# Round bale grabber for skid steer loaders

## Who needs it, and why
Livestock farms and contractors move wrapped silage bales with skid steer loaders. Spikes hole the film, and the feed spoils. They need a bale grabber: a front attachment that squeezes a round bale, lifts it, turns it and stacks it.

## Goals
- Handles wrapped and bare bales without piercing the film.
- Takes bales 1,200 to 1,800 mm across, up to 1,000 kg.
- Both sides of the grip close about together, so that the bale isn't dragged sideways.
- The bale stays gripped if a hose bursts or the oil supply stops.
- Lasts 25,000 squeezes at full pressure.

## Limits
- Mass: at most 360 kg, so that a loader rated at 1,400 kg still lifts the heaviest bale.
- Size when shut, for shipping: at most 1,500 mm long, 1,300 mm wide and 1,050 mm high.
- Works outdoors in mud and silage juice, and is greased with an ordinary gun.

## What it fits
- Skid steer coupler to ISO 24410 / SAE J2513:
  - 1,137 mm between the side guides
  - top lip at 45°, latch face at 30°, 403 mm apart at the coupler's face
  - latch pins 239 to 294 and 351 to 444 mm from the middle, on each side
- One double-acting auxiliary circuit at 207 bar, with flat-face couplers to ISO 16028, size 12.5.
- Hoses stay clear of the coupler, and park off the ground when the grabber is off the loader.

## Volume
- 600 a year.

Processes and suppliers are open.

# The design

**What the brief comes to**

The bale weighs 9.81 kN and hangs by friction alone, so the squeeze sets most sizes. Each side carries half the bale and its own arm, about 6 kN. A burst hose must not release the oil behind a piston.

**Design decisions**

1. **Two arms swing on upright pivots.** Arms sliding on a cross tube would have to travel 900 mm from the middle for the largest bale. A 1,300 mm frame ends at 650, so they would need telescoping guides in mud. Pivots 686 mm apart and a 55° swing open the noses to 1,985 mm from a frame 1,180 mm wide.

2. **Each arm has its own cylinder, one above the other.**
   - One cylinder between both arms would fit, but arms and bale could then sway sideways together.
   - Two cylinders end to end don't fit. With the arms open, each lever pin is 280 mm from the middle, while 154 mm of stroke and 220 mm of cylinder ends need 374.
   - So the cylinders overlap, 136 mm apart in height, across the frame. This also keeps the grabber short.

3. **60 mm bore, 200 mm stroke.** At 207 bar the push is 20.7 × π × 60²/4 = 58.5 kN. The lever's effective arm is 136 to 168 mm, so the squeeze 800 mm from the pivot is 9.9 to 12.3 kN an arm before friction.

4. **Three smooth rails an arm.** A 60 × 8 tube in S355 has a section modulus of 15.1 cm³. The squeeze acts 652 mm ahead of the root: 12.3 kN × 652 / (3 × 15.1 cm³) = 177 MPa on average. Two rails would see 266 MPa and press harder on the film. Top rail, nose and bottom rail are one bent loop, so no tube end faces the bale. A 53° kink brings the noses round the bale; shut, they are 73 mm apart.

5. **A heavy seam path behind the middle rail.** Its root moment, estimated at 3.4 kN m, passes through root plate, doubler and upper stub. Fillets there are 10 mm; the other seams of rails, post and stubs are 6 mm.

6. **45 mm pivot pins.** The worst bush takes an estimated 58 kN on 35 mm of straight bore: 58,000 / (45 × 35) = 37 MPa, against about 40 for wrapped bronze. That is too close on an estimate: the load must be worked out in full, and the bushes lengthened if it's higher. A 30 mm pin would give 55 MPa.

7. **The arm stands on the lower ear.** About 6 kN acts 131 mm ahead of the front plate. In a plate 182 wide and 20 thick that is 65 MPa; 12 mm would give 180. The upper ear carries no arm weight and is 12 mm. A steel shim under the bush flange takes the wear.

8. **A box frame with a window.** Levers and cylinders pass through the front plate. A closed 80 × 6 bottom beam takes the lower ears' twist: 6 kN × 177 mm / (2 × 74² × 6) = 16 MPa. The 10 mm top plate folds down into a hood, which runs on under the upper ears. Uprights tie beam, cylinder anchors and hood together.

9. **The oil is locked at the piston.** A counterbalance valve sits in each cylinder's base, so every hose is on the loader's side of it. It opens at 250 bar, the cylinder's rating, if an arm is forced. Equal 1.5 mm orifices help to keep the arms about in step without a timing link.

10. **Cylinders come out singly.** The far base pin lifts out through a keyhole in the top plate. The near cylinder leans 3°, which puts its base pin ahead of the front plate, so it drops out downward.

11. **Hoses go up, away from the coupler.** They leave through a grommet in the top plate to a clamp on a coil-spring stand, which bends when they are pulled. Two holes in the top plate park the couplers.

**Making, at 600 a year**

- **Flat plates:** laser cut from 6, 10, 12, 15 and 20 mm stock. Cylinder pin holes are cut small, then drilled to 30 mm. The edges of ears and root plates that a bale can touch are ground to a 3 mm radius.
- **Top plate and web:** laser cut and press braked, with inside radii of 25 and 14 mm.
- **Beam, posts, stubs, sleeves:** sawn from stock hollow section, with vents or drains where a hollow is closed.
- **Rails:** bent at one radius, 100 mm, for one tool. The middle rail's end is coped to the nose.
- **Collars and bosses:** turned from weldable steel.
- **Pins:** quenched and tempered 42CrMo4. Pivot pins are ground and hard chromed; cylinder pins are turned and zinc plated.
- **Hose stand:** coiled spring on two turned, knurled plugs.
- **Weldments:** MIG welded in jigs on dummy pins. Pivot bores are reamed in line afterwards, then masked for powder coating.
- **Bought:** cylinders, valves, fittings, hoses, couplers, hose clamp, grommet, bushes, shims, nipples, vent plugs and fasteners.

**Assembly**

1. Weld the frame: back plate, beam, uprights, anchors, end, front and top plates, then the mount and ears. Check it on a master coupler.
2. Weld each arm from the post outward: levers, stubs, hinge plates with bosses, sleeve, doubler, root plate, rails and web.
3. Ream, coat, press in the bushes, and fit nipples and vent plugs.
4. Bolt on the hose stand. Lay in the cylinders with their fittings and pin their bases. Then add the last elbow, on the far cylinder's tee, and the grommet.
5. Lay a shim on each lower ear, bring in the arm, drop the pivot pin, and pin the rod's eye. A cross bolt and lock nut hold each pin.
6. Fit hoses and clamp; park the couplers. Grease, purge the air and check for leaks.

**Check against the brief**

| Target | Verdict |
|---|---|
| Film not pierced | To be tested. The rails are smooth. A bale that is driven in too deep can touch ears and root plates, whose laser-cut edges could cut the film, so they are ground to a 3 mm radius on its side. A 1,200 mm bale against the ears also presses on the webs, whose top and bottom edges aren't rounded yet; they must be ground round before coating |
| Bales 1,200 to 1,800 mm | Met for size: opens to 1,985 mm, and is under 917 mm wide inside when shut |
| 1,000 kg held | To be tested, turning and stacking included, up to about 1,500 mm, where the estimated friction needed is 0.32 before losses in the pins. Missed at 1,800 mm, see below |
| Sides close together | To be tested; the orifices only even out the flow |
| Holds after a hose burst | Not fully shown: the valves' place keeps the oil in, but the squeeze left as they leak and the bale settles is to be tested |
| 25,000 squeezes | Missed as modelled: the estimate at the arm seams' sharp corners is above yield, see below. The rails' seams are estimated at 30,000 at today's push; their life at the harder one, and the frame's, must still be worked out |
| 360 kg | Met as modelled, about 324 kg; to be worked out again with the changes below |
| 1,500 × 1,300 × 1,050 mm | Met: 1,355 × 1,180 × 950 mm |
| Coupler | Met: 1,137 mm between side plates, lip 45°, latch 30°, 403 mm apart, slots at 239 to 294 and 351 to 444 mm |
| 207 bar circuit | Met: cylinders and couplers rated 250 bar; couplers flat-face, ISO 16028 size 12.5 |
| Greasing | Met: six nipples |
| Mud and silage juice | Not shown: silage acid eats the cylinder pins' zinc, and the bushes have no seals. Both must be tried in juice and grit, and the plating changed or seals added if they fail |
| Hoses clear and parked | Parking met: the couplers hang at least 495 mm up. Clear of the coupler by layout; to be tried on a loader |

**Weak spots**

- **The largest bales.** An 1,800 mm bale standing against the ears has its middle 192 + √(991² − 343²) = 1,122 mm from the coupler's face, as the ears' ends are rounded at 91 mm. The noses then stand at 1,105, so they only pinch it. At 1,000 kg it needs friction of about 0.46, again before losses, and shouldn't be turned over. Longer arms would reach round it, but squeeze less at the tips. So the rails must reach past its middle and the cylinders must push harder, both worked out from friction measured on wet film, with arms, pivots and frame strengthened to match. Together with the thicker arm seams this must stay within the 145 mm and 36 kg still free, which is yet to be worked out. The model below, like the sums and verdicts above, has neither this, nor the webs' rounded edges, nor the stronger arm seams; all three hold up its release, as a bale could fall or its film be cut.
- **Mass.** Rails, hood, ears and pivots that bear this squeeze are heavy, and leave the loader little to spare: with the bale, 1,324 of 1,400 kg are used. Its maker must be asked what it lifts with the bale's middle 1,122 mm from the coupler's face.
- **Arm seams.** Estimates at the sharp corners of stubs, post and root plate exceed 400 MPa at a point, above S355's yield. They need full fillets, a proof load on the first article and a fatigue test. Before that, stubs, post and root plate must be thickened until the estimate, made with those fillets and the cylinders' harder push, falls below yield and shows 25,000 squeezes, which adds mass.
- **Cross holes.** Ear collars and sleeves could be welded in turned the wrong way, so the jigs hold each by a pin in its cross hole.

design.py (build123d, millimetres) builds the pieces and their assembly, and ends with product, the parts list, where each made piece names the folder of its shop programs. Its other words: bodies: what moves as one, the first standing still; joins: how the copies of a body hold; joints: a tree, each at 0 in the pose drawn; holds_by: the pair that keeps a setting, or hand, or load; stops: copies that meet at the end of a range; loops: pins that close a linkage; cables: drawn only; order: each copy with the way it comes from, and how far; show: about six seconds of the product at work; stands: false if it is held, hung or bolted down; mounted: what a wall, door or bench holds; part_of: the larger machine; carries: the load of its use; yearly: how many are made in a year; spec: the ratings, loads, sizes and flows of such a product. Part 1 of 2:

FILE: design.py
from itertools import pairwise
from math import acos, cos, degrees, dist, pi, radians, sin, tan

from build123d import *


SKIN_T, BACK_T, PLATE_T, EAR_T = 6, 6, 10, 12  # plate thicknesses
TOP_T = 10  # the top plate is the frame's top chord
LOWER_EAR_T = 20  # an arm and half the bale stand on this plate
VENT_D = 10  # vents and drains of the welded hollows
FILM_R = 3  # edges of ears and root plates that a bale can touch are ground round; the web's are still square here
BOLT_HOLE = 8.5
BOLT_L, PIVOT_BOLT_L, STAND_BOLT_L = 60, 70, 20  # M8; the cylinders' pins and the hose clamp take one length

# Frame: a welded box, open to the front. x = 0 is the face that the loader's coupler bears on.
FRAME_W, FRAME_H, WINDOW_R = 1180, 515, 30
BEAM_W, BEAM_WALL = 80, 6  # a closed bottom beam takes the bale's weight
BOX_R = 1.5  # a square tube's corner radius, in walls
BACK_FOOT = 60  # the back plate starts so far up the beam
FRAME_D = BACK_T + BEAM_W + SKIN_T
FRAME_TOP = LOWER_EAR_T + FRAME_H
INNER_W, INNER_H = FRAME_W - 2 * SKIN_T, FRAME_H - TOP_T
HOOD_D, HOOD_H = 142, 62
HOOD_R = 2.5 * TOP_T
HOOD_W, HOOD_CORNER = 660, 10  # the hood runs on under the ears, which are welded to it
KEYHOLE_D, KEYHOLE_SLOT = 33, (10, 42)
HOSE_HOLE_AT, HOSE_HOLE_D = (72, 134), 56
DRAIN_Y = 520
PIVOT_X, PIVOT_Y = 223, 343
PIVOT_D, EAR_COLLAR_D = 45, 55
EAR_W, EAR_BACK, EAR_TIP = 182, 210, 60  # behind and ahead of the pivot
COLLAR_D, COLLAR_H, CROSS_Z = 45, 23, 14
PIN_PROUD, PIN_LEAD, EDGE_BREAK = 3, 2.5, 1
PIN_D, PIN_PLAY = 30, 0.3  # the cylinders' pins, for bores that are lined up on a dummy pin in the welding jig
PIVOT_GRIP = FRAME_TOP + EAR_T
PIVOT_PLAY = 0.12  # before plating, in bores that are reamed in line after welding

# Mount for the skid steer coupler, ISO 24410 / SAE J2513
MOUNT_W, MOUNT_H, LIP_Z = 1149, 403, 509  # height: from the lip's pocket to the latch plate
LIP_W, LIP_ANGLE = 45, 45
LATCH_W, LATCH_ANGLE, LATCH_CLIP = 85, 30, (45, 25)
LATCH_SLOTS, LATCH_SLOT_W = ((239, 294), (351, 444)), 45  # for the coupler's latch pins
SIDE_Z, SIDE_KNEE, SIDE_W = (58, 485), 253, (26, 57)
SIDE_T = 6  # leaves 1137 between the side plates for the coupler
LUG_Y, LUG_BACK, LUG_FRONT, LUG_RISE, LUG_HOLE_AT, LUG_HOLE_D = (86, 243, 500), 40, 27, 29, (-9, 10), 12
LIP_L = 2 * LUG_Y[-1] + SKIN_T

# Arm, about its pivot: x along the rails, y outward
TOE = 3.5  # the rails' splay when shut
SWING = 55  # from shut to open
RAIL_D, RAIL_R = 60, 100
RAIL_WALL = 8
RAIL_Y, RAIL_PITCH, MID_Z = 105, 425, 480
ROOT_X, STRAIGHT, KINK, LEG = 148, 522, 53, 555
NOSE = (STRAIGHT + LEG * cos(radians(KINK)), -LEG * sin(radians(KINK)))
COPE_BACK = 15  # the middle rail ends so far short of the nose's axis
ROOT_IN, ROOT_OUT, ROOT_FOOT, ROOT_SLOPE = 85, 45, 37, 33  # the root plate's edges, from the rails' axes
DOUBLER_W, DOUBLER_UP = 80, 75
DOUBLER_Y = RAIL_Y - 2  # leaves a land for the upper stub's heavy fillet on the bale's side
WEB_IN, WEB_FLAT, WEB_ANGLE, WEB_SLANT, WEB_R = 76, 50, 30, 232, 14
WEB_CROSS = WEB_IN / sin(radians(WEB_ANGLE))  # along the slant to the rails' axes
OVAL_FLANK, OVAL_END, OVAL_W = 130, 17, RAIL_D + 1  # where a rail passes the slanted web
POST_X, POST_W, STUB_W = 21, 70, 60
POST_WALL, STUB_WALL = 8, 8
HINGE_BACK, HINGE_OUT, HINGE_R, HINGE_TIP = 22, 146, 48, 55
VENT_AT = (17, 87)  # over the post's bore
BOSS_D, BOSS_L, BOSS_PROUD, SLEEVE_D, SLEEVE_WALL = 69, 50, 3.5, 60, 5
BUSH_D, BUSH_L, BUSH_FLANGE, BUSH_T = 50, 40, 60, 2.5
BUSH_R = 2.5  # inside the bend of the wrapped bush's flange, ISO 3547; the boss's bore is chamfered as much
SHIM_D, SHIM_T, END_PLAY = 65, 1, 1  # the arm turns on a steel shim under the flange's flat, which also sets its end play
BUSH_TIGHT = 0.06  # in the boss's H7 bore
BOSS_Z = (LOWER_EAR_T + SHIM_T + BUSH_T, FRAME_TOP - BUSH_T - END_PLAY)  # outer faces
HINGE_Z = (BOSS_Z[0] + BOSS_PROUD + PLATE_T / 2, BOSS_Z[1] - BOSS_PROUD - PLATE_T / 2)
POST_L = HINGE_Z[1] - HINGE_Z[0] - PLATE_T
POST_Z = sum(HINGE_Z) / 2
STUB_Z = (POST_L - STUB_W) / 2  # each side of the post's middle
STUB_X = POST_X + POST_W / 2
LOWER_STUB_L = ROOT_X - PLATE_T - STUB_X
UPPER_STUB_L = LOWER_STUB_L - PLATE_T
SLEEVE_L = BOSS_Z[1] - BOSS_Z[0] - 2 * BOSS_L
LEVER_PIN, LEVER_TAIL, LEVER_IN, LEVER_HEEL, LEVER_BELLY, LEVER_R = (-135, 100), 36, 56, 128, (25, 216), 170
BOSS_PLAY, POST_PLAY = 0.38, 1.5  # of a plate that is welded over the turned boss, and over the raw tube

# One cylinder an arm, the near arm's below the far arm's
BORE, ROD_D, STROKE, CLOSED, BARREL_D = 60, 35, 200, 420, 70
WORK_BAR, BAR = 207, 250  # the loader's pressure; the cylinders' rating, at which their valves give way
EYE_D, NECK, BASE_L, PISTON_L, GLAND_L = 50, 34, 40, 40, 61
GLAND_X = NECK + BASE_L + PISTON_L + STROKE
BARREL_END = GLAND_X + GLAND_L
PORT_D, PORT_PITCH, PORT_DEEP = 16.7, 1.337, 12  # G 3/8, ISO 228
PORT_X, PORT_Z, OIL_WAY = (NECK + BASE_L / 2, GLAND_X + 20), 44, 9
FEED_X, FEED_Z = 114, 58  # a second rod-side port, near the base pin, where the barrel hardly moves
TUBE_D, TUBE_Z, GALLERY_Z = 12, 40, 25  # the transfer tube from there to the gland, and the drilling on to the rod port
PORTS = [(PORT_X[0], PORT_Z), (PORT_X[1], PORT_Z), (FEED_X, FEED_Z)]  # base, rod, feed
OIL_WAYS = [[PORTS[0], (PORT_X[0], 0), (NECK + BASE_L, 0)],
            [PORTS[2], (FEED_X, TUBE_Z), (GLAND_X, TUBE_Z), (GLAND_X, GALLERY_Z), (PORT_X[1], GALLERY_Z), PORTS[1]]]
VALVE_D, VALVE_L, VALVE_SEAT = 20, 50, 38  # the cartridge in each cylinder's base, M20 x 1.5
VALVE_AT = Location((PORT_X[0], -VALVE_SEAT, 0), (90, 0, 0))
RAM_Z = {-1: 214, 1: 350}
RAM_LEAN = {-1: 3, 1: 0}  # brings the near base pin ahead of the bottom beam, to come out downward
FORK_GAP = 66
BASE_EYE_W, ROD_EYE_W = 64, 60  # the rod's eye floats, for the arm's end play and the welds' scatter
FORK = (FORK_GAP + PLATE_T) / 2  # from a cylinder's axis to the middle of a lever
DOUBLER_DOWN = MID_Z - RAM_Z[1] - FORK - PLATE_T / 2  # ends on the highest lever
ANCHOR_T, ANCHOR_TOE, ANCHOR_R, ANCHOR_CLEAR = 15, 29, 36, 22
UPRIGHT_W, UPRIGHT_T = 32, 12  # takes the anchor plates' ends to the beam and the hood
STOP_AT, HORN_L, HORN_X = 38, 40, 76  # the lever's flat from its pin, and the horn that it meets
OPEN_GAP = 3  # between the hinge plates and the frame, with the arm on its stop
RAM_PIN_GRIP, BASE_PIN_GRIP = (FORK_GAP + 2 * t + PIN_PROUD for t in (PLATE_T, ANCHOR_T))
BASE_PIN_PROUD, PULLER_D, PULLER_DEEP = 25, 10, 14  # a thread to draw the base pin by

# Hoses and their stand
STAND_AT, SPRING_D, SPRING_WIRE, SPRING_L = (88, 194), 32, 6, 296
PLUG_D = SPRING_D - 2 * SPRING_WIRE + 0.08  # knurled to 0.7 tight in the end coils, drawn without the crests
PLUG_L, PLUG_FLANGE, PLUG_THREAD, PLUG_CHAMFER = 28, 6, 8, 1.5
HOSE_D, JUMPER_D, HOSE_PITCH, HOSE_APART = 22, 14, 36, 28
HOSE_LEAD, HOSE_RISE = 25, 65  # straight off a crimp; the supply hoses' slope in the grommet
JUMPER_R, LOOP_X = 85, (70, 54)  # the rod ports' jumper loops clear of the upright: at its far end and its top
CLAMP_L, CLAMP_W, CLAMP_H, CLAMP_BORE, COVER_T = 67, 30, 18.5, 21.3, 3  # twin clamp, DIN 3015-3 size 3D
WASHER_T = 2.5  # locks the stand's and the clamp's bolt
STAND_TOP = FRAME_TOP + SPRING_L + 2 * PLUG_FLANGE
FITTING_H, FITTING_REACH, TEE_H = 30, 46, 50
FITTING_TURN = {-1: (-70, -90, 0), 1: (60, -105, 85)}  # at each cylinder's base, rod and feed port
COUPLER_L, COUPLER_NOSES = 105, ((24.5, 40), (32, 15))  # plug and socket: diameter and length up to the shoulder
PARK_AT, PARK_PLAY = ((44, 62), (84, 70)), 1  # holes in the hood, in which the couplers hang nose down

SIDES = (-1, 1)  # near, far
UP = (Align.CENTER, Align.CENTER, Align.MIN)
DOWN = (Align.CENTER, Align.CENTER, Align.MAX)


def corner(sketch, x, y):
    return sketch.vertices().sort_by_distance((x, y))[0]


def round_rims(plate):
    """The arcs round a plate's two faces. A fillet on them runs on along the straight edges that they touch."""
    rims = plate.edges().filter_by(GeomType.CIRCLE).group_by(Axis.Z)
    return [*rims[0], *rims[-1]]


def tangent_point(start, radius, way):
    """Where a line from start touches a circle about the origin."""
    return radius * start.normalized().rotate(Axis.Z, way * degrees(acos(radius / start.length)))


def arm_point(x, y, angle=TOE):
    """A point of the far arm, in the frame."""
    a = radians(angle)
    return PIVOT_X + x * cos(a) - y * sin(a), PIVOT_Y + x * sin(a) + y * cos(a)


def ram_base(side):
    """A cylinder's base pin: how far ahead, and how far past the frame's middle. The arms are shut at full stroke."""
    a = radians(RAM_LEAN[side])
    return RAM_X + (CLOSED + STROKE) * sin(a), (CLOSED + STROKE) * cos(a) - ROD_Y


RAM_X, ROD_Y = arm_point(*LEVER_PIN)
OPEN_PIN = arm_point(*LEVER_PIN, TOE + SWING)
STOP_Y = OPEN_PIN[1] - STOP_AT
UPRIGHT_Y = STOP_Y - UPRIGHT_T  # its inner face
KEYHOLE_AT = (RAM_X, -ram_base(1)[1])


def make_back_plate():
    with BuildPart() as plate:
        Box(INNER_W, INNER_H - BACK_FOOT, BACK_T, align=(Align.CENTER, Align.MIN, Align.CENTER))
    return plate.part


def make_front_plate():
    with BuildPart() as plate:
        with BuildSketch():
            Rectangle(INNER_W, INNER_H, align=(Align.CENTER, Align.MIN))
            with Locations((0, FRAME_H / 2)):
                RectangleRounded(FRAME_W - 2 * BEAM_W, FRAME_H - 2 * BEAM_W, WINDOW_R, mode=Mode.SUBTRACT)
            with Locations((0, INNER_H)):  # open under the hood
                Rectangle(2 * STOP_Y, INNER_H, mode=Mode.SUBTRACT)
        extrude(amount=SKIN_T / 2, both=True)
    return plate.part


def make_end_plate():
    with BuildPart() as plate:
        with BuildSketch():
            RectangleRounded(FRAME_D, FRAME_H, 3)
        extrude(amount=SKIN_T / 2, both=True)
    return plate.part


def box_tube(width, wall, length):
    with BuildPart(mode=Mode.PRIVATE) as tube:
        with BuildSketch():
            RectangleRounded(width, width, BOX_R * wall)
            RectangleRounded(width - 2 * wall, width - 2 * wall, (BOX_R - 1) * wall, mode=Mode.SUBTRACT)
        extrude(amount=length / 2, both=True)
    return tube.part


def make_bottom_beam():
    with BuildPart() as beam:
        add(box_tube(BEAM_W, BEAM_WALL, INNER_W))
        with Locations(*[Location((0, -BEAM_W / 2, s * DRAIN_Y), (90, 0, 0)) for s in SIDES]):
            Hole(VENT_D / 2, 2 * BEAM_WALL)
    return beam.part


def top_plate_holes():
    """Place and size. The keyhole takes a chain, and lets the far cylinder's base pin through."""
    parks = [(at, nose + PARK_PLAY) for at, (nose, _) in zip(PARK_AT, COUPLER_NOSES)]
    return [(KEYHOLE_AT, KEYHOLE_D), (HOSE_HOLE_AT, HOSE_HOLE_D), (STAND_AT, BOLT_HOLE), *parks]


def keyhole_slot():
    with BuildSketch(mode=Mode.PRIVATE) as slot:
        with Locations(Pos(KEYHOLE_AT) * Pos(0, -KEYHOLE_SLOT[1] / 2)):
            SlotOverall(KEYHOLE_SLOT[1], KEYHOLE_SLOT[0], rotation=90)
    return slot.sketch


def make_top_plate():
    with BuildPart() as plate:
        with BuildSketch(Plane.XZ) as hood:
            Polygon((0, 0), (HOOD_D - TOP_T, 0), (HOOD_D - TOP_T, TOP_T - HOOD_H), (HOOD_D, TOP_T - HOOD_H), (HOOD_D, TOP_T), (0, TOP_T), align=None)
            fillet(corner(hood, HOOD_D - TOP_T, 0), HOOD_R)
            fillet(corner(hood, HOOD_D, TOP_T), HOOD_R + TOP_T)
        extrude(amount=HOOD_W / 2, both=True)
        Box(FRAME_D, INNER_W, TOP_T, align=(Align.MIN, Align.CENTER, Align.MIN))
        fillet([plate.edges().sort_by_distance((FRAME_D, s * HOOD_W / 2, TOP_T / 2)).filter_by(Axis.Z)[0] for s in SIDES], HOOD_CORNER)
        extrude(keyhole_slot(), TOP_T, dir=(0, 0, 1), mode=Mode.SUBTRACT)
        for at, d in top_plate_holes():
            with Locations(at):
                Hole(d / 2)
    return plate.part


def ear_plate(thickness):
    with BuildPart() as ear:
        with BuildSketch():
            with Locations((EAR_TIP - EAR_W / 2, 0)):
                Circle(EAR_W / 2)
                Rectangle(EAR_BACK + EAR_TIP - EAR_W / 2, EAR_W, align=(Align.MAX, Align.CENTER))
        extrude(amount=thickness / 2, both=True)
        fillet(round_rims(ear), FILM_R)
        with Locations((HOOD_D - PIVOT_X, 0)):  # its edges stay square on the frame, for the seams
            Box(EAR_BACK + HOOD_D - PIVOT_X, EAR_W, thickness, align=(Align.MAX, Align.CENTER, Align.CENTER))
        Hole(PIVOT_D / 2)
    return ear.part


def make_ear():
    return ear_plate(EAR_T)


def make_lower_ear():
    return ear_plate(LOWER_EAR_T)


def make_side_plate():
    with BuildPart() as plate:
        with BuildSketch() as outline:
            Polygon((0, SIDE_Z[0]), (0, SIDE_Z[1]), (-SIDE_W[0], SIDE_Z[1]), (-SIDE_W[0], SIDE_KNEE), (-SIDE_W[1], SIDE_Z[0]), align=None)
            fillet([v for v in outline.vertices() if v.X < 0], 6)
        extrude(amount=SIDE_T / 2, both=True)
    return plate.part


def make_lug():
    # Hooks over the frame's rear edge and bears on the lip.
    seat = LIP_Z - FRAME_TOP + PLATE_T / cos(radians(LIP_ANGLE))
    heel = seat - LUG_BACK * tan(radians(LIP_ANGLE))
    with BuildPart() as lug:
        with BuildSketch() as outline:
            Polygon((0, 0), (LUG_FRONT, 0), (LUG_FRONT, 4), (LUG_HOLE_AT[0], LUG_RISE), (-LUG_BACK, LUG_HOLE_AT[1]), (-LUG_BACK, heel), (0, seat), align=None)
            fillet(corner(outline, 0, LUG_RISE), 28)
            fillet(corner(outline, -LUG_BACK, LUG_HOLE_AT[1]), 22)
        extrude(amount=SKIN_T / 2, both=True)
        with Locations(LUG_HOLE_AT):
            Hole(LUG_HOLE_D / 2)
    return lug.part


def make_top_lip():
    with BuildPart() as lip:
        Box(LIP_W, LIP_L, PLATE_T, align=(Align.MAX, Align.CENTER, Align.MIN))
    return lip.part


def make_latch_plate():
    half = MOUNT_W / 2 - SIDE_T
    with BuildPart() as plate:
        with BuildSketch():
            Polygon((0, 0), (0, half), (LATCH_CLIP[1] - LATCH_W, half), (-LATCH_W, half - LATCH_CLIP[0]), (-LATCH_W, 0), align=None)
            for start, end in LATCH_SLOTS:
                with Locations((0, (start + end) / 2)):
                    RectangleRounded(2 * LATCH_SLOT_W, end - start, 5, mode=Mode.SUBTRACT)
            mirror(about=Plane.XZ)
        extrude(amount=PLATE_T)
    return plate.part


def make_upright():
    # Stands on the beam; its head fills the hood, and ties the hood's flange to the front plate.
    top, rib, flange = INNER_H - BEAM_W, BACK_T + UPRIGHT_W, HOOD_D - TOP_T
    chin = top + TOP_T - HOOD_H
    with BuildPart() as plate:
        with BuildSketch() as outline:
            Polygon((BACK_T, 0), (rib, 0), (rib, chin), (flange, chin), (flange, top), (BACK_T, top), align=None)
            fillet(corner(outline, rib, chin), 20)
            chamfer(corner(outline, flange, top), HOOD_R)
        extrude(amount=UPRIGHT_T / 2, both=True)
    return plate.part


def anchor_plate(side):
    # Holds a cylinder's base pin and spans from upright to upright. The horn at its end stops the lever when the arm is open.
    x, y = ram_base(side)
    rib, nose, toe, horn = BACK_T + UPRIGHT_W, x + ANCHOR_R, y - ANCHOR_TOE, HORN_L - STOP_Y
    with BuildPart() as plate:
        with BuildSketch() as outline:
            Polygon((BACK_T, UPRIGHT_Y), (BACK_T, -UPRIGHT_Y), (rib, -UPRIGHT_Y), (rib, -STOP_Y), (HORN_X, -STOP_Y), (HORN_X, horn), (rib + 3, horn),
                    (x - ANCHOR_CLEAR, toe), (nose, toe), (nose, UPRIGHT_Y), align=None)
            fillet(outline.vertices().group_by(Axis.X)[-1], 25)
            fillet(corner(outline, rib, horn), 20)
            fillet(corner(outline, x - ANCHOR_CLEAR, toe), 11)
        extrude(amount=ANCHOR_T / 2, both=True)
        with Locations((x, y)):
            Hole(PIN_D / 2)
    return plate.part


def make_anchor_plate():
    return anchor_plate(-1)


def make_far_anchor_plate():
    return anchor_plate(1)


def collar_ring(d, bore):
    with BuildPart() as ring:
        Cylinder(d / 2, COLLAR_H, align=UP)
        Hole(bore / 2)
        chamfer(ring.edges().group_by(Axis.Z)[-1], EDGE_BREAK)
        with Locations(Location((0, 0, CROSS_Z), (90, 0, 0))):
            Hole(BOLT_HOLE / 2)
    return ring.part


def make_pivot_collar():
    return collar_ring(COLLAR_D, PIN_D)


def make_ear_collar():
    return collar_ring(EAR_COLLAR_D, PIVOT_D)


def pin(grip, proud=PIN_PROUD, d=PIN_D - PIN_PLAY):
    # z = 0 is the foot of its collar.
    with BuildPart(mode=Mode.PRIVATE) as bar:
        with Locations((0, 0, -grip)):
            Cylinder(d / 2, grip + COLLAR_H + proud, align=UP)
        chamfer(bar.edges().filter_by(GeomType.CIRCLE), PIN_LEAD)
        with Locations(Location((0, 0, CROSS_Z), (90, 0, 0))):
            Hole(BOLT_HOLE / 2)
    return bar.part


def make_pivot_pin():
    return pin(PIVOT_GRIP, d=PIVOT_D - PIVOT_PLAY)


def make_cylinder_pin():
    return pin(RAM_PIN_GRIP)


def make_base_pin():
    with BuildPart() as bar:
        add(pin(BASE_PIN_GRIP, BASE_PIN_PROUD))
        with Locations((0, 0, COLLAR_H + BASE_PIN_PROUD)):
            Hole(PULLER_D / 2, PULLER_DEEP)
            Hole(BOLT_HOLE / 2, PULLER_DEEP + 5)
    return bar.part


def rail(points):
    with BuildPart(mode=Mode.PRIVATE) as tube:
        with BuildLine() as path:
            FilletPolyline(points, radius=RAIL_R)
        with BuildSketch(Plane(points[0], z_dir=(1, 0, 0))):
            Circle(RAIL_D / 2)
            Circle(RAIL_D / 2 - RAIL_WALL, mode=Mode.SUBTRACT)
        sweep(path=path.line)
    return tube.part


def make_loop():
    plan = [(0, 0), (STRAIGHT, 0), NOSE]
    return rail([(*p, -RAIL_PITCH) for p in plan] + [(*p, RAIL_PITCH) for p in plan[::-1]])


def make_middle_rail():
    end = Vector(NOSE) - Vector(COPE_BACK, 0).rotate(Axis.Z, -KINK)
    with BuildPart() as tube:
        add(rail([(0, 0, 0), (STRAIGHT, 0, 0), end]))
        with Locations(NOSE):  # coped to the nose
            Hole(RAIL_D / 2)
    return tube.part


def rail_oval():
    with BuildSketch(mode=Mode.PRIVATE) as oval:
        for side, mode in ((-1, Mode.ADD), (1, Mode.INTERSECT)):
            with Locations((0, side * (OVAL_FLANK - OVAL_W / 2))):
                Circle(OVAL_FLANK, mode=mode)
        fillet(oval.vertices(), OVAL_END)
    return oval.sketch


def make_web():
    slant = Vector(1, 0).rotate(Axis.Z, WEB_ANGLE)
    knee = Vector(WEB_FLAT, -WEB_IN)
    with BuildPart() as web:
        with BuildSketch():
            with BuildLine():
                FilletPolyline((0, -WEB_IN), knee, knee + WEB_SLANT * slant, radius=WEB_R + SKIN_T / 2)
            trace(line_width=SKIN_T)
        extrude(amount=RAIL_PITCH, both=True)
        with BuildSketch(Plane(knee + WEB_CROSS * slant, x_dir=slant, z_dir=slant.rotate(Axis.Z, -90))):
            with GridLocations(0, RAIL_PITCH, 1, 3):
                add(rail_oval())
        extrude(amount=SKIN_T, both=True, mode=Mode.SUBTRACT)
    return web.part

def make_root_plate():
    top, foot = RAIL_PITCH + ROOT_OUT, -RAIL_PITCH - ROOT_FOOT
    slope = radians(ROOT_SLOPE)
    peak = -ROOT_OUT * tan(slope / 2)
    with BuildPart() as plate:
        with BuildSketch() as outline:
            Polygon((-ROOT_IN, foot), (ROOT_OUT, foot), (ROOT_OUT, top), (peak, top), (-ROOT_IN, top - (ROOT_IN + peak) * tan(slope)), align=None)
            fillet(outline.vertices().group_by(Axis.Y)[-1], ROOT_OUT - 1)  # caps the top rail
            fillet(outline.vertices().group_by(Axis.Y)[0], 20)
            fillet(corner(outline, -ROOT_IN, RAIL_PITCH), 10)
        extrude(amount=PLATE_T / 2, both=True)
        with Locations((-ROOT_IN / 2, 0)):  # leaves the bale's side, to be ground round
            Box(2 * ROOT_IN, 3 * RAIL_PITCH, 2 * PLATE_T, align=(Align.MIN, Align.CENTER, Align.CENTER), mode=Mode.SUBTRACT)
        fillet(round_rims(plate), FILM_R)
        with BuildSketch():  # the rest keeps square edges, for the rails' seams
            add(outline.sketch)
            with Locations((-ROOT_IN / 2, 0)):
                Rectangle(2 * ROOT_IN, 3 * RAIL_PITCH, align=(Align.MIN, Align.CENTER), mode=Mode.INTERSECT)
        extrude(amount=PLATE_T / 2, both=True)
        with Locations((0, 0), (0, -RAIL_PITCH)):
            Hole(VENT_D / 2)
    return plate.part


def make_doubler():
    with BuildPart() as plate:
        with BuildSketch() as outline:
            with Locations((0, (DOUBLER_UP - DOUBLER_DOWN) / 2)):
                Rectangle(DOUBLER_W, DOUBLER_UP + DOUBLER_DOWN)
            fillet(outline.vertices().group_by(Axis.Y)[-1], 30)
            fillet(outline.vertices().group_by(Axis.Y)[0], 6)
        extrude(amount=PLATE_T / 2, both=True)
        Hole(VENT_D / 2)
    return plate.part


def make_post():
    with BuildPart() as post:
        add(box_tube(POST_W, POST_WALL, POST_L))
        with Locations(*[Location((POST_W / 2, 0, z), (0, 90, 0)) for z in (-STUB_Z, STUB_Z)]):
            Hole(VENT_D / 2, 2 * POST_WALL)
    return post.part


def make_upper_stub():
    return box_tube(STUB_W, STUB_WALL, UPPER_STUB_L)


def make_lower_stub():
    return box_tube(STUB_W, STUB_WALL, LOWER_STUB_L)

def make_hinge_plate():
    front = ROOT_X - 2 * PLATE_T
    with BuildPart() as plate:
        with BuildSketch() as outline:
            with BuildLine():
                edge = Polyline((front, HINGE_OUT - HINGE_TIP), (front, HINGE_OUT), (-HINGE_BACK, HINGE_OUT))
                ahead, behind = tangent_point(edge @ 0, HINGE_R, -1), tangent_point(edge @ 1, HINGE_R, 1)
                Line(edge @ 1, behind)
                ThreePointArc(behind, (0, -HINGE_R), ahead)
                Line(ahead, edge @ 0)
            make_face()
            fillet(outline.vertices().group_by(Axis.X)[-1], 12)
            with Locations(Rot(0, 0, 180 - TOE - SWING) * Pos(PIVOT_X - FRAME_D - OPEN_GAP, 0)):  # clears the frame when the arm is open
                Rectangle(POST_W, 4 * HINGE_OUT, align=(Align.MIN, Align.CENTER), mode=Mode.SUBTRACT)
            fillet(outline.vertices().sort_by_distance((-HINGE_BACK, HINGE_OUT))[:2], 8)
        extrude(amount=PLATE_T / 2, both=True)
        Hole((BOSS_D + BOSS_PLAY) / 2)
        with Locations(VENT_AT):
            Hole(VENT_D / 2)
    return plate.part


def make_lever():
    # Its inner edge widens to back the web through the root plate
    front, tail = ROOT_X - PLATE_T, LEVER_PIN[0] - LEVER_TAIL
    with BuildPart() as lever:
        with BuildSketch() as outline:
            Polygon((tail, LEVER_IN), (POST_X, LEVER_IN), (front, RAIL_Y - ROOT_IN), (front, RAIL_Y + ROOT_OUT), LEVER_BELLY, (tail, LEVER_HEEL), align=None)
            fillet(outline.vertices().group_by(Axis.X)[0], 32)
            fillet(corner(outline, *LEVER_BELLY), LEVER_R)
            with Locations(Pos(LEVER_PIN) * Rot(0, 0, -TOE - SWING) * Pos(0, -STOP_AT)):  # this flat meets the anchor plate's horn
                Rectangle(2 * STOP_AT, STOP_AT, align=(Align.CENTER, Align.MAX), mode=Mode.SUBTRACT)
            with Locations((POST_X + POST_PLAY / 2, RAIL_Y)):  # lies against the post's rear face
                RectangleRounded(POST_W + POST_PLAY, POST_W + POST_PLAY, BOX_R * POST_WALL, mode=Mode.SUBTRACT)
        extrude(amount=PLATE_T / 2, both=True)
        with Locations(LEVER_PIN):
            Hole(PIN_D / 2)
    return lever.part


def make_boss():
    with BuildPart() as boss:
        Cylinder(BOSS_D / 2, BOSS_L, align=DOWN)
        chamfer(boss.edges().group_by(Axis.Z)[-1], EDGE_BREAK)
        CounterSinkHole(BUSH_D / 2, BUSH_D / 2 + BUSH_R, counter_sink_angle=90)
    return boss.part


def make_sleeve():
    with BuildPart() as sleeve:
        Cylinder(SLEEVE_D / 2, SLEEVE_L)
        Hole(SLEEVE_D / 2 - SLEEVE_WALL)
        with Locations(Location((SLEEVE_D / 2, 0, 0), (0, 90, 0))):  # M6 for the grease nipple
            Hole(3, 2 * SLEEVE_WALL)
    return sleeve.part


def make_stand_spring():
    with BuildPart() as spring:
        Cylinder(SPRING_D / 2, SPRING_L, align=UP)
        Hole(SPRING_D / 2 - SPRING_WIRE)
    return spring.part


def make_spring_plug():
    with BuildPart() as plug:
        Cylinder(SPRING_D / 2, PLUG_FLANGE, align=UP)
        Cylinder(PLUG_D / 2, PLUG_L, align=UP)
        chamfer(plug.edges().group_by(Axis.Z)[-1], PLUG_CHAMFER)
        Hole(PLUG_THREAD / 2)
    return plug.part


# Bought parts

def eye(x, way, width):
    with BuildPart(mode=Mode.PRIVATE) as end:
        with Locations((x, 0)):
            Cylinder(EYE_D / 2, width)
            with Locations((way * NECK / 2, 0)):
                Box(NECK + 2, 36, 36)
            Hole(PIN_D / 2)
        with Locations(Location((x - way * EYE_D / 2, 0, 0), (0, -90 * way, 0))):  # M6 for the grease nipple
            Hole(3, EYE_D / 2)
    return end.part


def make_barrel():
    with BuildPart() as barrel:
        with BuildSketch():
            Polygon((NECK, 0), (NECK + BASE_L, 0), (NECK + BASE_L, BORE / 2), (GLAND_X, BORE / 2), (GLAND_X, ROD_D / 2 + 0.05), (BARREL_END, ROD_D / 2 + 0.05), (BARREL_END, BARREL_D / 2), (NECK, BARREL_D / 2), align=None)
        revolve(axis=Axis.X)
        with Locations(Location((FEED_X, 0, TUBE_Z), (0, 90, 0))):
            Cylinder(TUBE_D / 2, GLAND_X - FEED_X, align=UP)
            Cylinder(3, FEED_X - PORT_X[0], align=DOWN)  # the valve's pilot tube, drawn solid
        with Locations((GLAND_X, 0, TUBE_Z)):  # the transfer tube's welded foot
            Cylinder(TUBE_D / 2 + 1, TUBE_D + 2)
        for x, z in PORTS:
            with Locations((x, 0, z)):
                Cylinder(PORT_D / 2 + 4, z - BORE / 2 - 1, align=DOWN)
                Hole(PORT_D / 2, PORT_DEEP)
        with Locations(VALVE_AT):
            Cylinder(VALVE_D / 2 + 5, PORT_DEEP, align=DOWN)
            Hole(VALVE_D / 2, VALVE_L + 2)
        for way in OIL_WAYS:
            for start, end in pairwise(Vector(x, 0, z) for x, z in way):
                with Locations(Plane((start + end) / 2, z_dir=end - start)):
                    Cylinder(OIL_WAY / 2, (end - start).length + OIL_WAY - 1, mode=Mode.SUBTRACT)
        add(eye(0, 1, BASE_EYE_W))
    return barrel.part


def make_rod():
    with BuildPart() as rod:
        with Locations(Location((NECK + BASE_L, 0, 0), (0, 90, 0))):
            Cylinder(BORE / 2 - 0.05, PISTON_L, align=UP)
            Cylinder(ROD_D / 2, CLOSED - 2 * NECK - BASE_L, align=UP)
        add(eye(CLOSED, -1, ROD_EYE_W))
    return rod.part


def make_clamp_valve():
    with BuildPart() as valve:
        Cylinder(VALVE_D / 2, VALVE_L, align=DOWN)
        with Locations((0, 0, -VALVE_SEAT)):
            Cylinder(VALVE_D / 2, OIL_WAY, mode=Mode.SUBTRACT)
            Cylinder(VALVE_D / 4, OIL_WAY)
        with BuildSketch():
            RegularPolygon(11, 6, major_radius=False)
        extrude(amount=14)
        Cylinder(7, 28, align=UP)  # cap of the setting screw
    return valve.part


def stud(height):
    # G 3/8, ISO 1179
    with BuildPart(mode=Mode.PRIVATE) as body:
        Cylinder(PORT_D / 2, PORT_DEEP - 2, align=DOWN)
        with BuildSketch():
            RegularPolygon(11, 6, major_radius=False)
        extrude(amount=10)
        Cylinder(7, height, align=UP)
    return body.part


def make_port_plug():
    # G 3/8, ISO 1179
    with BuildPart() as plug:
        Cylinder(PORT_D / 2, PORT_DEEP - 2, align=DOWN)
        Cylinder(11, 5, align=UP)
        with BuildSketch(Plane.XY.offset(5)):
            RegularPolygon(4, 6, major_radius=False)
        extrude(amount=-8, mode=Mode.SUBTRACT)
    return plug.part


def make_elbow():
    # Adjustable, with the hose's end on it
    with BuildPart() as body:
        add(stud(FITTING_H))
        with Locations(Location((0, 0, FITTING_H), (0, 90, 0))):
            Sphere(8.5)
            Cylinder(7, FITTING_REACH, align=UP)
            with Locations((0, 0, FITTING_REACH)):
                Cylinder(JUMPER_D / 2 + 2, 28, align=DOWN)
            Cylinder(OIL_WAY / 2, FITTING_REACH, align=UP, mode=Mode.SUBTRACT)
        with Locations((0, 0, FITTING_H + OIL_WAY / 2)):
            Cylinder(OIL_WAY / 2, FITTING_H + 2 * PORT_DEEP, align=DOWN, mode=Mode.SUBTRACT)
    return body.part


def make_run_tee():
    with BuildPart() as body:
        add(make_elbow())
        with Locations((0, 0, TEE_H)):
            Cylinder(PORT_D / 2 + 3, PORT_DEEP + 3, align=DOWN)
            Hole(PORT_D / 2, PORT_DEEP)
        Hole(OIL_WAY / 2)
    return body.part


def coupler(nose, length, sleeve):
    # Flat-face, ISO 16028 size 12.5, on its crimped hose end
    with BuildPart() as body:
        Cylinder(nose / 2, length, align=UP)
        with Locations((0, 0, length)):
            Cylinder(sleeve / 2, 44 - length, align=UP)
        with BuildSketch(Plane.XY.offset(44)):
            RegularPolygon(15, 6, major_radius=False)
        extrude(amount=18)
        Cylinder(9, COUPLER_L, align=UP)
        with Locations((0, 0, COUPLER_L)):
            Cylinder(HOSE_D / 2 + 2, 35, align=DOWN)
    return body.part


def make_male_coupler():
    return coupler(*COUPLER_NOSES[0], 30)


def make_female_coupler():
    return coupler(*COUPLER_NOSES[1], 38)


def make_clamp_half():
    with BuildPart() as half:
        Box(CLAMP_L, CLAMP_W, CLAMP_H, align=UP)
        fillet(half.edges().filter_by(Axis.Z), 4)
        Hole(BOLT_HOLE / 2)
        with Locations(*[Location((x, 0, CLAMP_H), (90, 0, 0)) for x in (-HOSE_PITCH / 2, HOSE_PITCH / 2)]):
            Hole(CLAMP_BORE / 2)
    return half.part


def make_clamp_cover():
    with BuildPart() as cover:
        Box(CLAMP_L, CLAMP_W, COVER_T, align=UP)
        fillet(cover.edges().filter_by(Axis.Z), 4)
        Hole(BOLT_HOLE / 2)
    return cover.part


def make_grommet():
    with BuildPart() as grommet:
        with Locations((0, 0, 1.25), (0, 0, -TOP_T - 1.25)):
            Cylinder(HOSE_HOLE_D / 2 + 4, 2.5)
        fillet(grommet.edges().filter_by(GeomType.CIRCLE), 1)
        Cylinder(HOSE_HOLE_D / 2, TOP_T, align=DOWN)
        Hole(HOSE_HOLE_D / 2 - 3)
    return grommet.part


def make_vent_plug():
    with BuildPart() as plug:
        Cylinder(VENT_D / 2 + 2, 1.5, align=UP)
        Cylinder(VENT_D / 2, PLATE_T, align=DOWN)
        with Locations((0, 0, -PLATE_T)):  # barb
            Cone(VENT_D / 2 - 0.5, VENT_D / 2 + 0.3, 3, align=DOWN)
        Cylinder(VENT_D / 2 - 1, 2 * PLATE_T, align=DOWN, mode=Mode.SUBTRACT)
    return plug.part


def make_bush():
    with BuildPart() as bush:
        Cylinder(BUSH_FLANGE / 2, BUSH_T, align=UP)
        Cylinder((BUSH_D + BUSH_TIGHT) / 2, BUSH_L - BUSH_T, align=DOWN)
        Hole(PIVOT_D / 2)
        under, over = (rims.sort_by(SortBy.RADIUS)[0] for rims in bush.edges().filter_by(GeomType.CIRCLE).group_by(Axis.Z)[1:])
        fillet(under, BUSH_R)
        fillet(over, BUSH_R + BUSH_T)
    return bush.part


def make_shim():
    with BuildPart() as shim:
        Cylinder(SHIM_D / 2, SHIM_T, align=UP)
        Hole(PIVOT_D / 2)
    return shim.part


def make_nipple():
    with BuildPart() as nipple:
        Cylinder(3, 5.5, align=DOWN)
        with BuildSketch():
            RegularPolygon(3.5, 6, major_radius=False)
        extrude(amount=3)
        with BuildSketch(Plane.XZ):
            Polygon((0, 3), (3, 3), (2.45, 4.4), (2.45, 5.8), (3.25, 6.8), (3.25, 7.9), (1.6, 10.5), (0, 10.5), align=None)
        revolve(axis=Axis.Z)
    return nipple.part


def make_bolt(length):
    with BuildPart() as bolt:
        with BuildSketch():
            RegularPolygon(6.5, 6, major_radius=False)
        extrude(amount=5.3)
        Cylinder(4, length, align=DOWN)
    return bolt.part


def make_lock_washer():
    with BuildPart() as washer:
        Cylinder(6.75, WASHER_T, align=UP)
        Hole(4.35)
    return washer.part


def make_nut():
    with BuildPart() as nut:
        with BuildSketch():
            RegularPolygon(6.5, 6, major_radius=False)
        extrude(amount=6.8)
        Cylinder(5.7, 9.2, align=UP)
        Hole(4)
    return nut.part


# Places. The same pieces, turned over, make both arms.
OVER, ON_EDGE, ALONG_X = Rot(180, 0, 0), Rot(90, 0, 0), Rot(0, 90, 0)
ACROSS = Plane.YZ.location


def on_arm(side, x, y, z):
    return Location((PIVOT_X, side * PIVOT_Y, 0), (0, 0, side * TOE)) * Pos(x, side * y, z)


def handed(side, x, y, z):
    return on_arm(side, x, y, z) * Rot(90 - 90 * side, 0, 0)


def on_ram(side, x=0, z=0):
    return Location((RAM_X, side * ROD_Y, RAM_Z[side]), (0, 0, side * (90 + RAM_LEAN[side]))) * Pos(x - CLOSED - STROKE, 0, z)


def on_port(side, port):
    return Location(on_ram(side, *PORTS[port]).position, (0, 0, FITTING_TURN[side][port]))


PIVOT_SEATS = [Pos(PIVOT_X, s * PIVOT_Y, PIVOT_GRIP) for s in SIDES]
BASE_SEATS = [Location(on_ram(s, 0, s * (FORK_GAP / 2 + ANCHOR_T)).position, (90 - 90 * s, 0, 90)) for s in SIDES]  # the near one faces down
ROD_SEATS = [Location(on_ram(s, CLOSED + STROKE, FORK + PLATE_T / 2).position, (0, 0, 90)) for s in SIDES]
PIN_SEATS = BASE_SEATS + ROD_SEATS
BOSS_SEATS = [on_arm(s, 0, 0, z) * turn for s in SIDES for z, turn in zip(BOSS_Z, (OVER, Rot()))]
ELBOWS = [on_port(-1, port) for port in (0, 1)]
TEE, FAR_ELBOW = (on_port(1, port) for port in (0, 1))
FEEDS = [Location((TEE * Pos(0, 0, TEE_H)).position, (0, 0, 90)), on_port(1, 2)]
WASHERS = [Pos(*STAND_AT, FRAME_TOP - TOP_T) * OVER, Pos(*STAND_AT, STAND_TOP + 2 * CLAMP_H + COVER_T)]
COUPLERS = [Pos(*at, FRAME_TOP - length) for at, (_, length) in zip(PARK_AT, COUPLER_NOSES)]

if __name__ == "__main__":
    ear, lower_ear, lug, end_plate, side_plate = make_ear(), make_lower_ear(), make_lug(), make_end_plate(), make_side_plate()
    upright, anchor, far_anchor, valve = make_upright(), make_anchor_plate(), make_far_anchor_plate(), make_clamp_valve()
    loop, middle, web, root, doubler = make_loop(), make_middle_rail(), make_web(), make_root_plate(), make_doubler()
    post, upper_stub, lower_stub, hinge, lever = make_post(), make_upper_stub(), make_lower_stub(), make_hinge_plate(), make_lever()
    boss, sleeve, bush, shim, nipple, vent_plug = make_boss(), make_sleeve(), make_bush(), make_shim(), make_nipple(), make_vent_plug()
    collar, pivot_pin, base_pin, ram_pin = make_pivot_collar(), make_pivot_pin(), make_base_pin(), make_cylinder_pin()
    barrel, rod, elbow, plug, clamp = make_barrel(), make_rod(), make_elbow(), make_spring_plug(), make_clamp_half()
    ear_collar, pivot_bolt, bolt, nut, washer = make_ear_collar(), make_bolt(PIVOT_BOLT_L), make_bolt(BOLT_L), make_nut(), make_lock_washer()
    assembly = Compound(children=[
        Pos(BACK_T / 2, 0, LOWER_EAR_T + BACK_FOOT) * ACROSS * make_back_plate(),  # Back plate-1
        Pos(FRAME_D - SKIN_T / 2, 0, LOWER_EAR_T) * ACROSS * make_front_plate(),  # Front plate-1
        Pos(0, 0, FRAME_TOP - TOP_T) * make_top_plate(),  # Top plate-1
        Pos(BACK_T + BEAM_W / 2, 0, LOWER_EAR_T + BEAM_W / 2) * ON_EDGE * make_bottom_beam(),  # Bottom beam-1
        *[Pos(FRAME_D / 2, s * (FRAME_W - SKIN_T) / 2, LOWER_EAR_T + FRAME_H / 2) * ON_EDGE * end_plate for s in SIDES],  # End plate
        *[Pos(PIVOT_X, s * PIVOT_Y, FRAME_TOP + EAR_T / 2) * ear for s in SIDES],  # Ear
        *[Pos(PIVOT_X, s * PIVOT_Y, LOWER_EAR_T / 2) * lower_ear for s in SIDES],  # Lower ear
        *[Pos(0, s * (MOUNT_W - SIDE_T) / 2, 0) * ON_EDGE * side_plate for s in SIDES],  # Side plate
        *[Pos(0, s * y, FRAME_TOP) * ON_EDGE * lug for s in SIDES for y in LUG_Y],  # Lug
        Location((0, 0, LIP_Z), (0, -LIP_ANGLE, 0)) * make_top_lip(),  # Top lip-1
        Location((0, 0, LIP_Z - MOUNT_H - PLATE_T / cos(radians(LATCH_ANGLE))), (0, -LATCH_ANGLE, 0)) * make_latch_plate(),  # Latch plate-1
        *[Pos(0, s * (UPRIGHT_Y + UPRIGHT_T / 2), LOWER_EAR_T + BEAM_W) * ON_EDGE * upright for s in SIDES],  # Upright
        *[Pos(0, 0, RAM_Z[-1] + s * (FORK_GAP + ANCHOR_T) / 2) * anchor for s in SIDES],  # Anchor plate
        *[Pos(0, 0, RAM_Z[1] + s * (FORK_GAP + ANCHOR_T) / 2) * OVER * far_anchor for s in SIDES],  # Far anchor plate
        *[seat * collar for seat in PIN_SEATS],  # Pivot collar
        *[seat * ear_collar for seat in PIVOT_SEATS],  # Ear collar
        *[handed(s, ROOT_X, RAIL_Y, MID_Z) * loop for s in SIDES],  # Loop
        *[handed(s, ROOT_X, RAIL_Y, MID_Z) * middle for s in SIDES],  # Middle rail
        *[handed(s, ROOT_X, RAIL_Y, MID_Z) * web for s in SIDES],  # Web
        *[on_arm(s, ROOT_X - PLATE_T / 2, RAIL_Y, MID_Z) * Rot(0, 0, 90 * s) * ON_EDGE * root for s in SIDES],  # Root plate
        *[on_arm(s, ROOT_X - 1.5 * PLATE_T, DOUBLER_Y, MID_Z) * ACROSS * doubler for s in SIDES],  # Doubler
        *[on_arm(s, POST_X, RAIL_Y, POST_Z) * post for s in SIDES],  # Post

        *[on_arm(s, STUB_X + UPPER_STUB_L / 2, RAIL_Y, POST_Z + STUB_Z) * ALONG_X * upper_stub for s in SIDES],  # Upper stub
        *[on_arm(s, STUB_X + LOWER_STUB_L / 2, RAIL_Y, POST_Z - STUB_Z) * ALONG_X * lower_stub for s in SIDES],  # Lower stub
        *[handed(s, 0, 0, z) * hinge for s in SIDES for z in HINGE_Z],  # Hinge plate
        *[handed(s, 0, 0, RAM_Z[s] + z) * lever for s in SIDES for z in (-FORK, FORK)],  # Lever
        *[seat * boss for seat in BOSS_SEATS],  # Boss
        *[on_arm(s, 0, 0, POST_Z) * sleeve for s in SIDES],  # Sleeve
        *[seat * bush for seat in BOSS_SEATS],  # Bush
        *[on_arm(s, 0, 0, LOWER_EAR_T) * shim for s in SIDES],  # Shim
        *[on_arm(s, *VENT_AT, HINGE_Z[1] + PLATE_T / 2) * vent_plug for s in SIDES],  # Vent plug
        *[on_arm(s, SLEEVE_D / 2, 0, POST_Z) * ALONG_X * nipple for s in SIDES],  # Grease nipple
        *[on_ram(s, CLOSED + STROKE + EYE_D / 2) * ALONG_X * nipple for s in SIDES],  # Grease nipple
        *[on_ram(s, -EYE_D / 2) * Rot(0, -90, 0) * nipple for s in SIDES],  # Grease nipple
        *[seat * pivot_pin for seat in PIVOT_SEATS],  # Pivot pin
        *[seat * base_pin for seat in BASE_SEATS],  # Base pin
        *[seat * ram_pin for seat in ROD_SEATS],  # Cylinder pin
        *[seat * Pos(0, -COLLAR_D / 2, CROSS_Z) * ON_EDGE * bolt for seat in PIN_SEATS],  # Cross bolt
        *[seat * Pos(0, COLLAR_D / 2, CROSS_Z) * Rot(-90, 0, 0) * nut for seat in PIN_SEATS],  # Lock nut
        *[seat * Pos(0, -EAR_COLLAR_D / 2, CROSS_Z) * ON_EDGE * pivot_bolt for seat in PIVOT_SEATS],  # Pivot bolt
        *[seat * Pos(0, EAR_COLLAR_D / 2, CROSS_Z) * Rot(-90, 0, 0) * nut for seat in PIVOT_SEATS],  # Lock nut
        *[on_ram(s) * barrel for s in SIDES],  # Cylinder barrel
        *[on_ram(s, STROKE) * rod for s in SIDES],  # Cylinder rod
        *[seat * elbow for seat in [*ELBOWS, *FEEDS, FAR_ELBOW]],  # Elbow
        TEE * make_run_tee(),  # Run tee-1
        on_port(-1, 2) * make_port_plug(),  # Port plug-1
        *[on_ram(s) * VALVE_AT * valve for s in SIDES],  # Clamp valve

        Pos(*HOSE_HOLE_AT, FRAME_TOP) * make_grommet(),  # Grommet-1
        Pos(*STAND_AT, FRAME_TOP) * plug,  # Spring plug-1
        Pos(*STAND_AT, STAND_TOP) * OVER * plug,  # Spring plug-2
        Pos(*STAND_AT, FRAME_TOP + PLUG_FLANGE) * make_stand_spring(),  # Stand spring-1
        *[seat * washer for seat in WASHERS],  # Lock washer
        WASHERS[0] * Pos(0, 0, WASHER_T) * make_bolt(STAND_BOLT_L),  # Stand bolt-1
        Pos(*STAND_AT, STAND_TOP) * clamp,  # Clamp half-1
        Pos(*STAND_AT, STAND_TOP + 2 * CLAMP_H) * OVER * clamp,  # Clamp half-2
        Pos(*STAND_AT, STAND_TOP + 2 * CLAMP_H) * make_clamp_cover(),  # Clamp cover-1
        WASHERS[1] * Pos(0, 0, WASHER_T) * bolt,  # Clamp bolt-1
        COUPLERS[0] * make_male_coupler(),  # Male coupler-1
        COUPLERS[1] * make_female_coupler(),  # Female coupler-1
    ])


BLACK, ZINC = "#1c1e22 paint", "zinc steel"
S235, S355 = "mild steel S235", "structural steel S355"
CYLINDER = f"welded hydraulic cylinder {BORE}/{ROD_D} x {STROKE}, cross-tube ends for {PIN_D} mm pins, with valve cavity, transfer tube and 1.5 mm base port orifice, {BAR} bar"
PUSH = WORK_BAR / 10 * pi * BORE ** 2 / 4
BALE = 9810  # N
GRIP_AT, GRIP_LEAST, GRIP_MOST = 800, 8800, 12300  # an arm's squeeze at the loader's pressure, in N: shut and less friction, and at most
ARMS = (("near", -1, 1), ("far", 1, 2))  # name, side, number of its copies
X, Y, Z, REAR, BELOW = (1, 0, 0), (0, 1, 0), (0, 0, 1), (-1, 0, 0), (0, 0, -1)


def made(names, material, finish=BLACK):
    return {name: {"folder": name.lower().replace(" ", "_"), "material": material, "finish": finish} for name in names}


def bought(name, grams, material="steel", finish=ZINC, **more):
    return {"bought": name, "material": material, "finish": finish, "grams": grams, **more}


def thread(male, d, pitch, start, end):
    return {"male": male, "d": d, "pitch": pitch, "from": start, "to": end}


def socket(z, x=0):
    return thread(False, PORT_D, PORT_PITCH, (x, 0, z), (x, 0, z - PORT_DEEP))


def copies(name, *numbers):
    return [f"{name}-{n}" for n in numbers]


def pair(name, n):
    """An arm's lower and upper copy."""
    return copies(name, 2 * n - 1, 2 * n)


def welds(these, those):
    return [[a, b, "weld"] for a in these for b in those]


def put(names, way, travel):
    return {"put": names, "from": way, "travel": travel}


def via(name, *moves):
    return {"put": [name], "path": moves}


def pivot_steps(n):
    return [put([f"Pivot pin-{n}"], Z, 600), put([f"Pivot bolt-{n}"], (0, -1, 0), 75), put([f"Lock nut-{n + 4}"], Y, 20)]


def fork_steps(pin, n, pin_way, nut_way, out):
    return [via(pin, *pin_way), via(f"Cross bolt-{n}", (62, 0, 0), out[-1]), via(f"Lock nut-{n}", (-18, 0, 0), nut_way, *out)]


def arm_copies(n):
    single = ("Loop", "Middle rail", "Web", "Root plate", "Doubler", "Post", "Upper stub", "Lower stub", "Sleeve", "Vent plug", "Grease nipple", "Cylinder pin")
    return ([f"{name}-{n}" for name in single] + [c for name in ("Hinge plate", "Lever", "Boss", "Bush") for c in pair(name, n)]
            + [f"{name}-{n + 2}" for name in ("Pivot collar", "Cross bolt", "Lock nut")])


def arm_joins(n):
    # Fillets of 10 mm, in three runs: round the middle rail on the root plate and, on the bale's side, along the doubler's edge
    # and the upper stub's front end. The other seams of loop, rail, post and stubs are 6 mm
    loop, middle, web, root, doubler, post, upper, lower, sleeve = ([c] for c in arm_copies(n)[:9])
    hinges, levers, bosses = pair("Hinge plate", n), pair("Lever", n), pair("Boss", n)
    return (welds(loop, middle) + welds(loop + middle, web + root) + welds(root, web + doubler + lower + levers)
            + welds(post, upper + lower + hinges + levers) + welds(upper, doubler + hinges[1:]) + welds(doubler, hinges[1:]) + welds(lower, hinges[:1])
            + welds(sleeve, bosses) + welds(levers[1:], [f"Pivot collar-{n + 2}"])
            + [[*two, "weld"] for two in zip(hinges, bosses)] + [[*two, "press"] for two in zip(pair("Bush", n), bosses)]
            + [[f"Vent plug-{n}", hinges[1], "snap"]])


def arm_steps(side, n):
    # The bosses are lined up on a dummy pin, and reamed in line once the arm is welded.
    along, leg = (Vector(X).rotate(Axis.Z, side * angle) for angle in (TOE, TOE - KINK))
    (lever, top_lever), (hinge, top_hinge), (boss, top_boss), (bush, top_bush) = (pair(name, n) for name in ("Lever", "Hinge plate", "Boss", "Bush"))
    return [{"put": [f"Post-{n}"]}, put([lever], BELOW, 320), put([top_lever], Z, 320), put([f"Pivot collar-{n + 2}"], Z, 30),
            put([f"Upper stub-{n}", f"Lower stub-{n}"], along, 100),
            {"group": f"foot {n}", "steps": [{"put": [hinge]}, put([boss], BELOW, 60)]}, put([f"@foot {n}"], BELOW, 60), put([f"Sleeve-{n}"], -along, 200),
            {"group": f"head {n}", "steps": [{"put": [top_hinge]}, put([top_boss], Z, 60)]}, put([f"@head {n}"], Z, 60),
            put([f"Doubler-{n}"], along, 30), put([f"Root plate-{n}"], along, 30),
            {"group": f"rails {n}", "steps": [{"put": [f"Loop-{n}"]}, put([f"Middle rail-{n}"], -leg, 60), put([f"Web-{n}"], -along, 260)]},
            put([f"@rails {n}"], along, 50), put([bush], BELOW, 35), put([top_bush], Z, 35),
            put([f"Grease nipple-{n}"], along, 15), put([f"Vent plug-{n}"], Z, 15)]


def heading(seat, way=X):
    return (seat * Pos(way)).position - seat.position


def ram_steps(side, n, fittings):
    along = heading(on_ram(side))
    return [{"put": [f"Cylinder barrel-{n}", f"Cylinder rod-{n}"]}, put([f"Clamp valve-{n}"], heading(on_ram(side) * VALVE_AT, Z), 60), put(fittings, Z, 20),
            put([f"Grease nipple-{n + 2}"], along, 15), put([f"Grease nipple-{n + 4}"], -along, 15)]


def travel(side):
    x, y = ram_base(side)
    return CLOSED + STROKE - dist(OPEN_PIN, (x, -y))


def mouth(seat, inside=0):
    return (seat * Pos(FITTING_REACH - inside, 0, FITTING_H)).position


def hose(d, *through):
    return {"d": d, "finish": "black rubber", "through": through}


def jumper(port):
    # DN6 compact hose in a guard sleeve, between the cylinders' like ports and on the loader's side of both valves:
    # the base ports' passes in front of the far barrel, the rod ports' round the far anchor plates
    near, far = ELBOWS[port], (TEE, FAR_ELBOW)[port]
    low, foot = mouth(near).Z, mouth(near, -HOSE_LEAD)
    middle = (low + mouth(far).Z) / 2
    path = ([["frame", (HOOD_D, 0, middle), (0, -1, 2)]],
            [["near barrel", foot, heading(near)], ["frame", (LOOP_X[0], foot.Y - JUMPER_R, low + JUMPER_R), (-1, 0, 9)],
             ["frame", (LOOP_X[1], foot.Y, low + 2 * JUMPER_R), (-1, 9, 0)]])[port]
    return hose(JUMPER_D, ["near barrel", mouth(near), heading(near)], *path, ["far barrel", mouth(far), -heading(far)])


def supply(k):
    # DN8 compact hose in a close spiral guard: from its elbow near the base pin along under the hood, up through it aslant,
    # through the clamp, and on to its parked coupler. Its slack loops above the lip, clear of the loader's coupler
    s = 2 * k - 1
    x, y, z = HOSE_HOLE_AT[0] + s * (HOSE_D / 2 + 1), HOSE_HOLE_AT[1], FRAME_TOP - TOP_T / 2
    start, rise = mouth(FEEDS[k]), radians(HOSE_RISE)
    hood = [((x, y - (z - start.Z) / tan(rise / 2), start.Z), Y)] * (1 - k) + [((x, y, z), (0, cos(rise), sin(rise)))]
    clamp = [((STAND_AT[0] + s * HOSE_PITCH / 2, STAND_AT[1] + end * CLAMP_W / 2, STAND_TOP + CLAMP_H), (0, -1, 0)) for end in (1, -1)]
    free = [(Vector(at) + (k * HOSE_APART, 0, 0), way) for at, way in (
        ((25, 195, 635), (-1, 4, 3)), ((50, 320, 765), (1, 0, 5)), ((55, 90, 790), (-1, -1, -5)), ((35, 115, 705), (-2, 4, -5)), ((0, 135, 640), (-3, -1, -6)),
        ((-30, 80, 575), (-1, -7, -3)), ((-10, -10, 565), (1, -3, 1)), ((65, -175, 710), (1, 0, 3)), ((75, 10, 815), (0, 1, -1)))]
    path = [*hood, *free[:2], *clamp, *free[2:], ((COUPLERS[k] * Pos(0, 0, COUPLER_L)).position, BELOW)]
    return hose(HOSE_D, ["far barrel", start, heading(FEEDS[k])], *[["frame", *point] for point in path])


STUD = [thread(True, PORT_D, PORT_PITCH, (0, 0, 2 - PORT_DEEP), (0, 0, 0))]
BACK, ENDS, LUGS = ["Back plate-1"], copies("End plate", 1, 2), copies("Lug", *range(1, 7))
SKINS, UPRIGHTS, ANCHORS = ["Top plate-1", "Bottom beam-1"], copies("Upright", 1, 2), copies("Anchor plate", 1, 2) + copies("Far anchor plate", 1, 2)
OUT = {side: [(70, 0, 0), (0, 300 * side, 0)] for side in SIDES}  # from a rod's pin, between frame and post

product = {
    "name": "Round bale grabber for a skid steer loader",
    "yearly": 600,
    "part_of": "skid steer loader",
    "stands": False,
    "mounted": ["Top lip-1", "Latch plate-1"],
    "pieces": {
        **made(["End plate", "Side plate"], S235),
        **made(["Back plate", "Top plate", "Front plate", "Bottom beam", "Ear", "Lower ear", "Lug", "Top lip", "Latch plate", "Upright", "Anchor plate", "Far anchor plate",
                "Pivot collar", "Ear collar", "Loop", "Middle rail", "Web", "Root plate", "Doubler", "Post", "Upper stub", "Lower stub", "Hinge plate", "Lever", "Boss", "Sleeve"], S355),
        **made(["Pivot pin"], "alloy steel 42CrMo4", "chrome"),  # quenched and tempered as sold, ground, hard chromed
        **made(["Cylinder pin", "Base pin"], "alloy steel 42CrMo4", ZINC),  # quenched and tempered as sold
        **made(["Spring plug"], "free-cutting steel 11SMnPb30", ZINC),
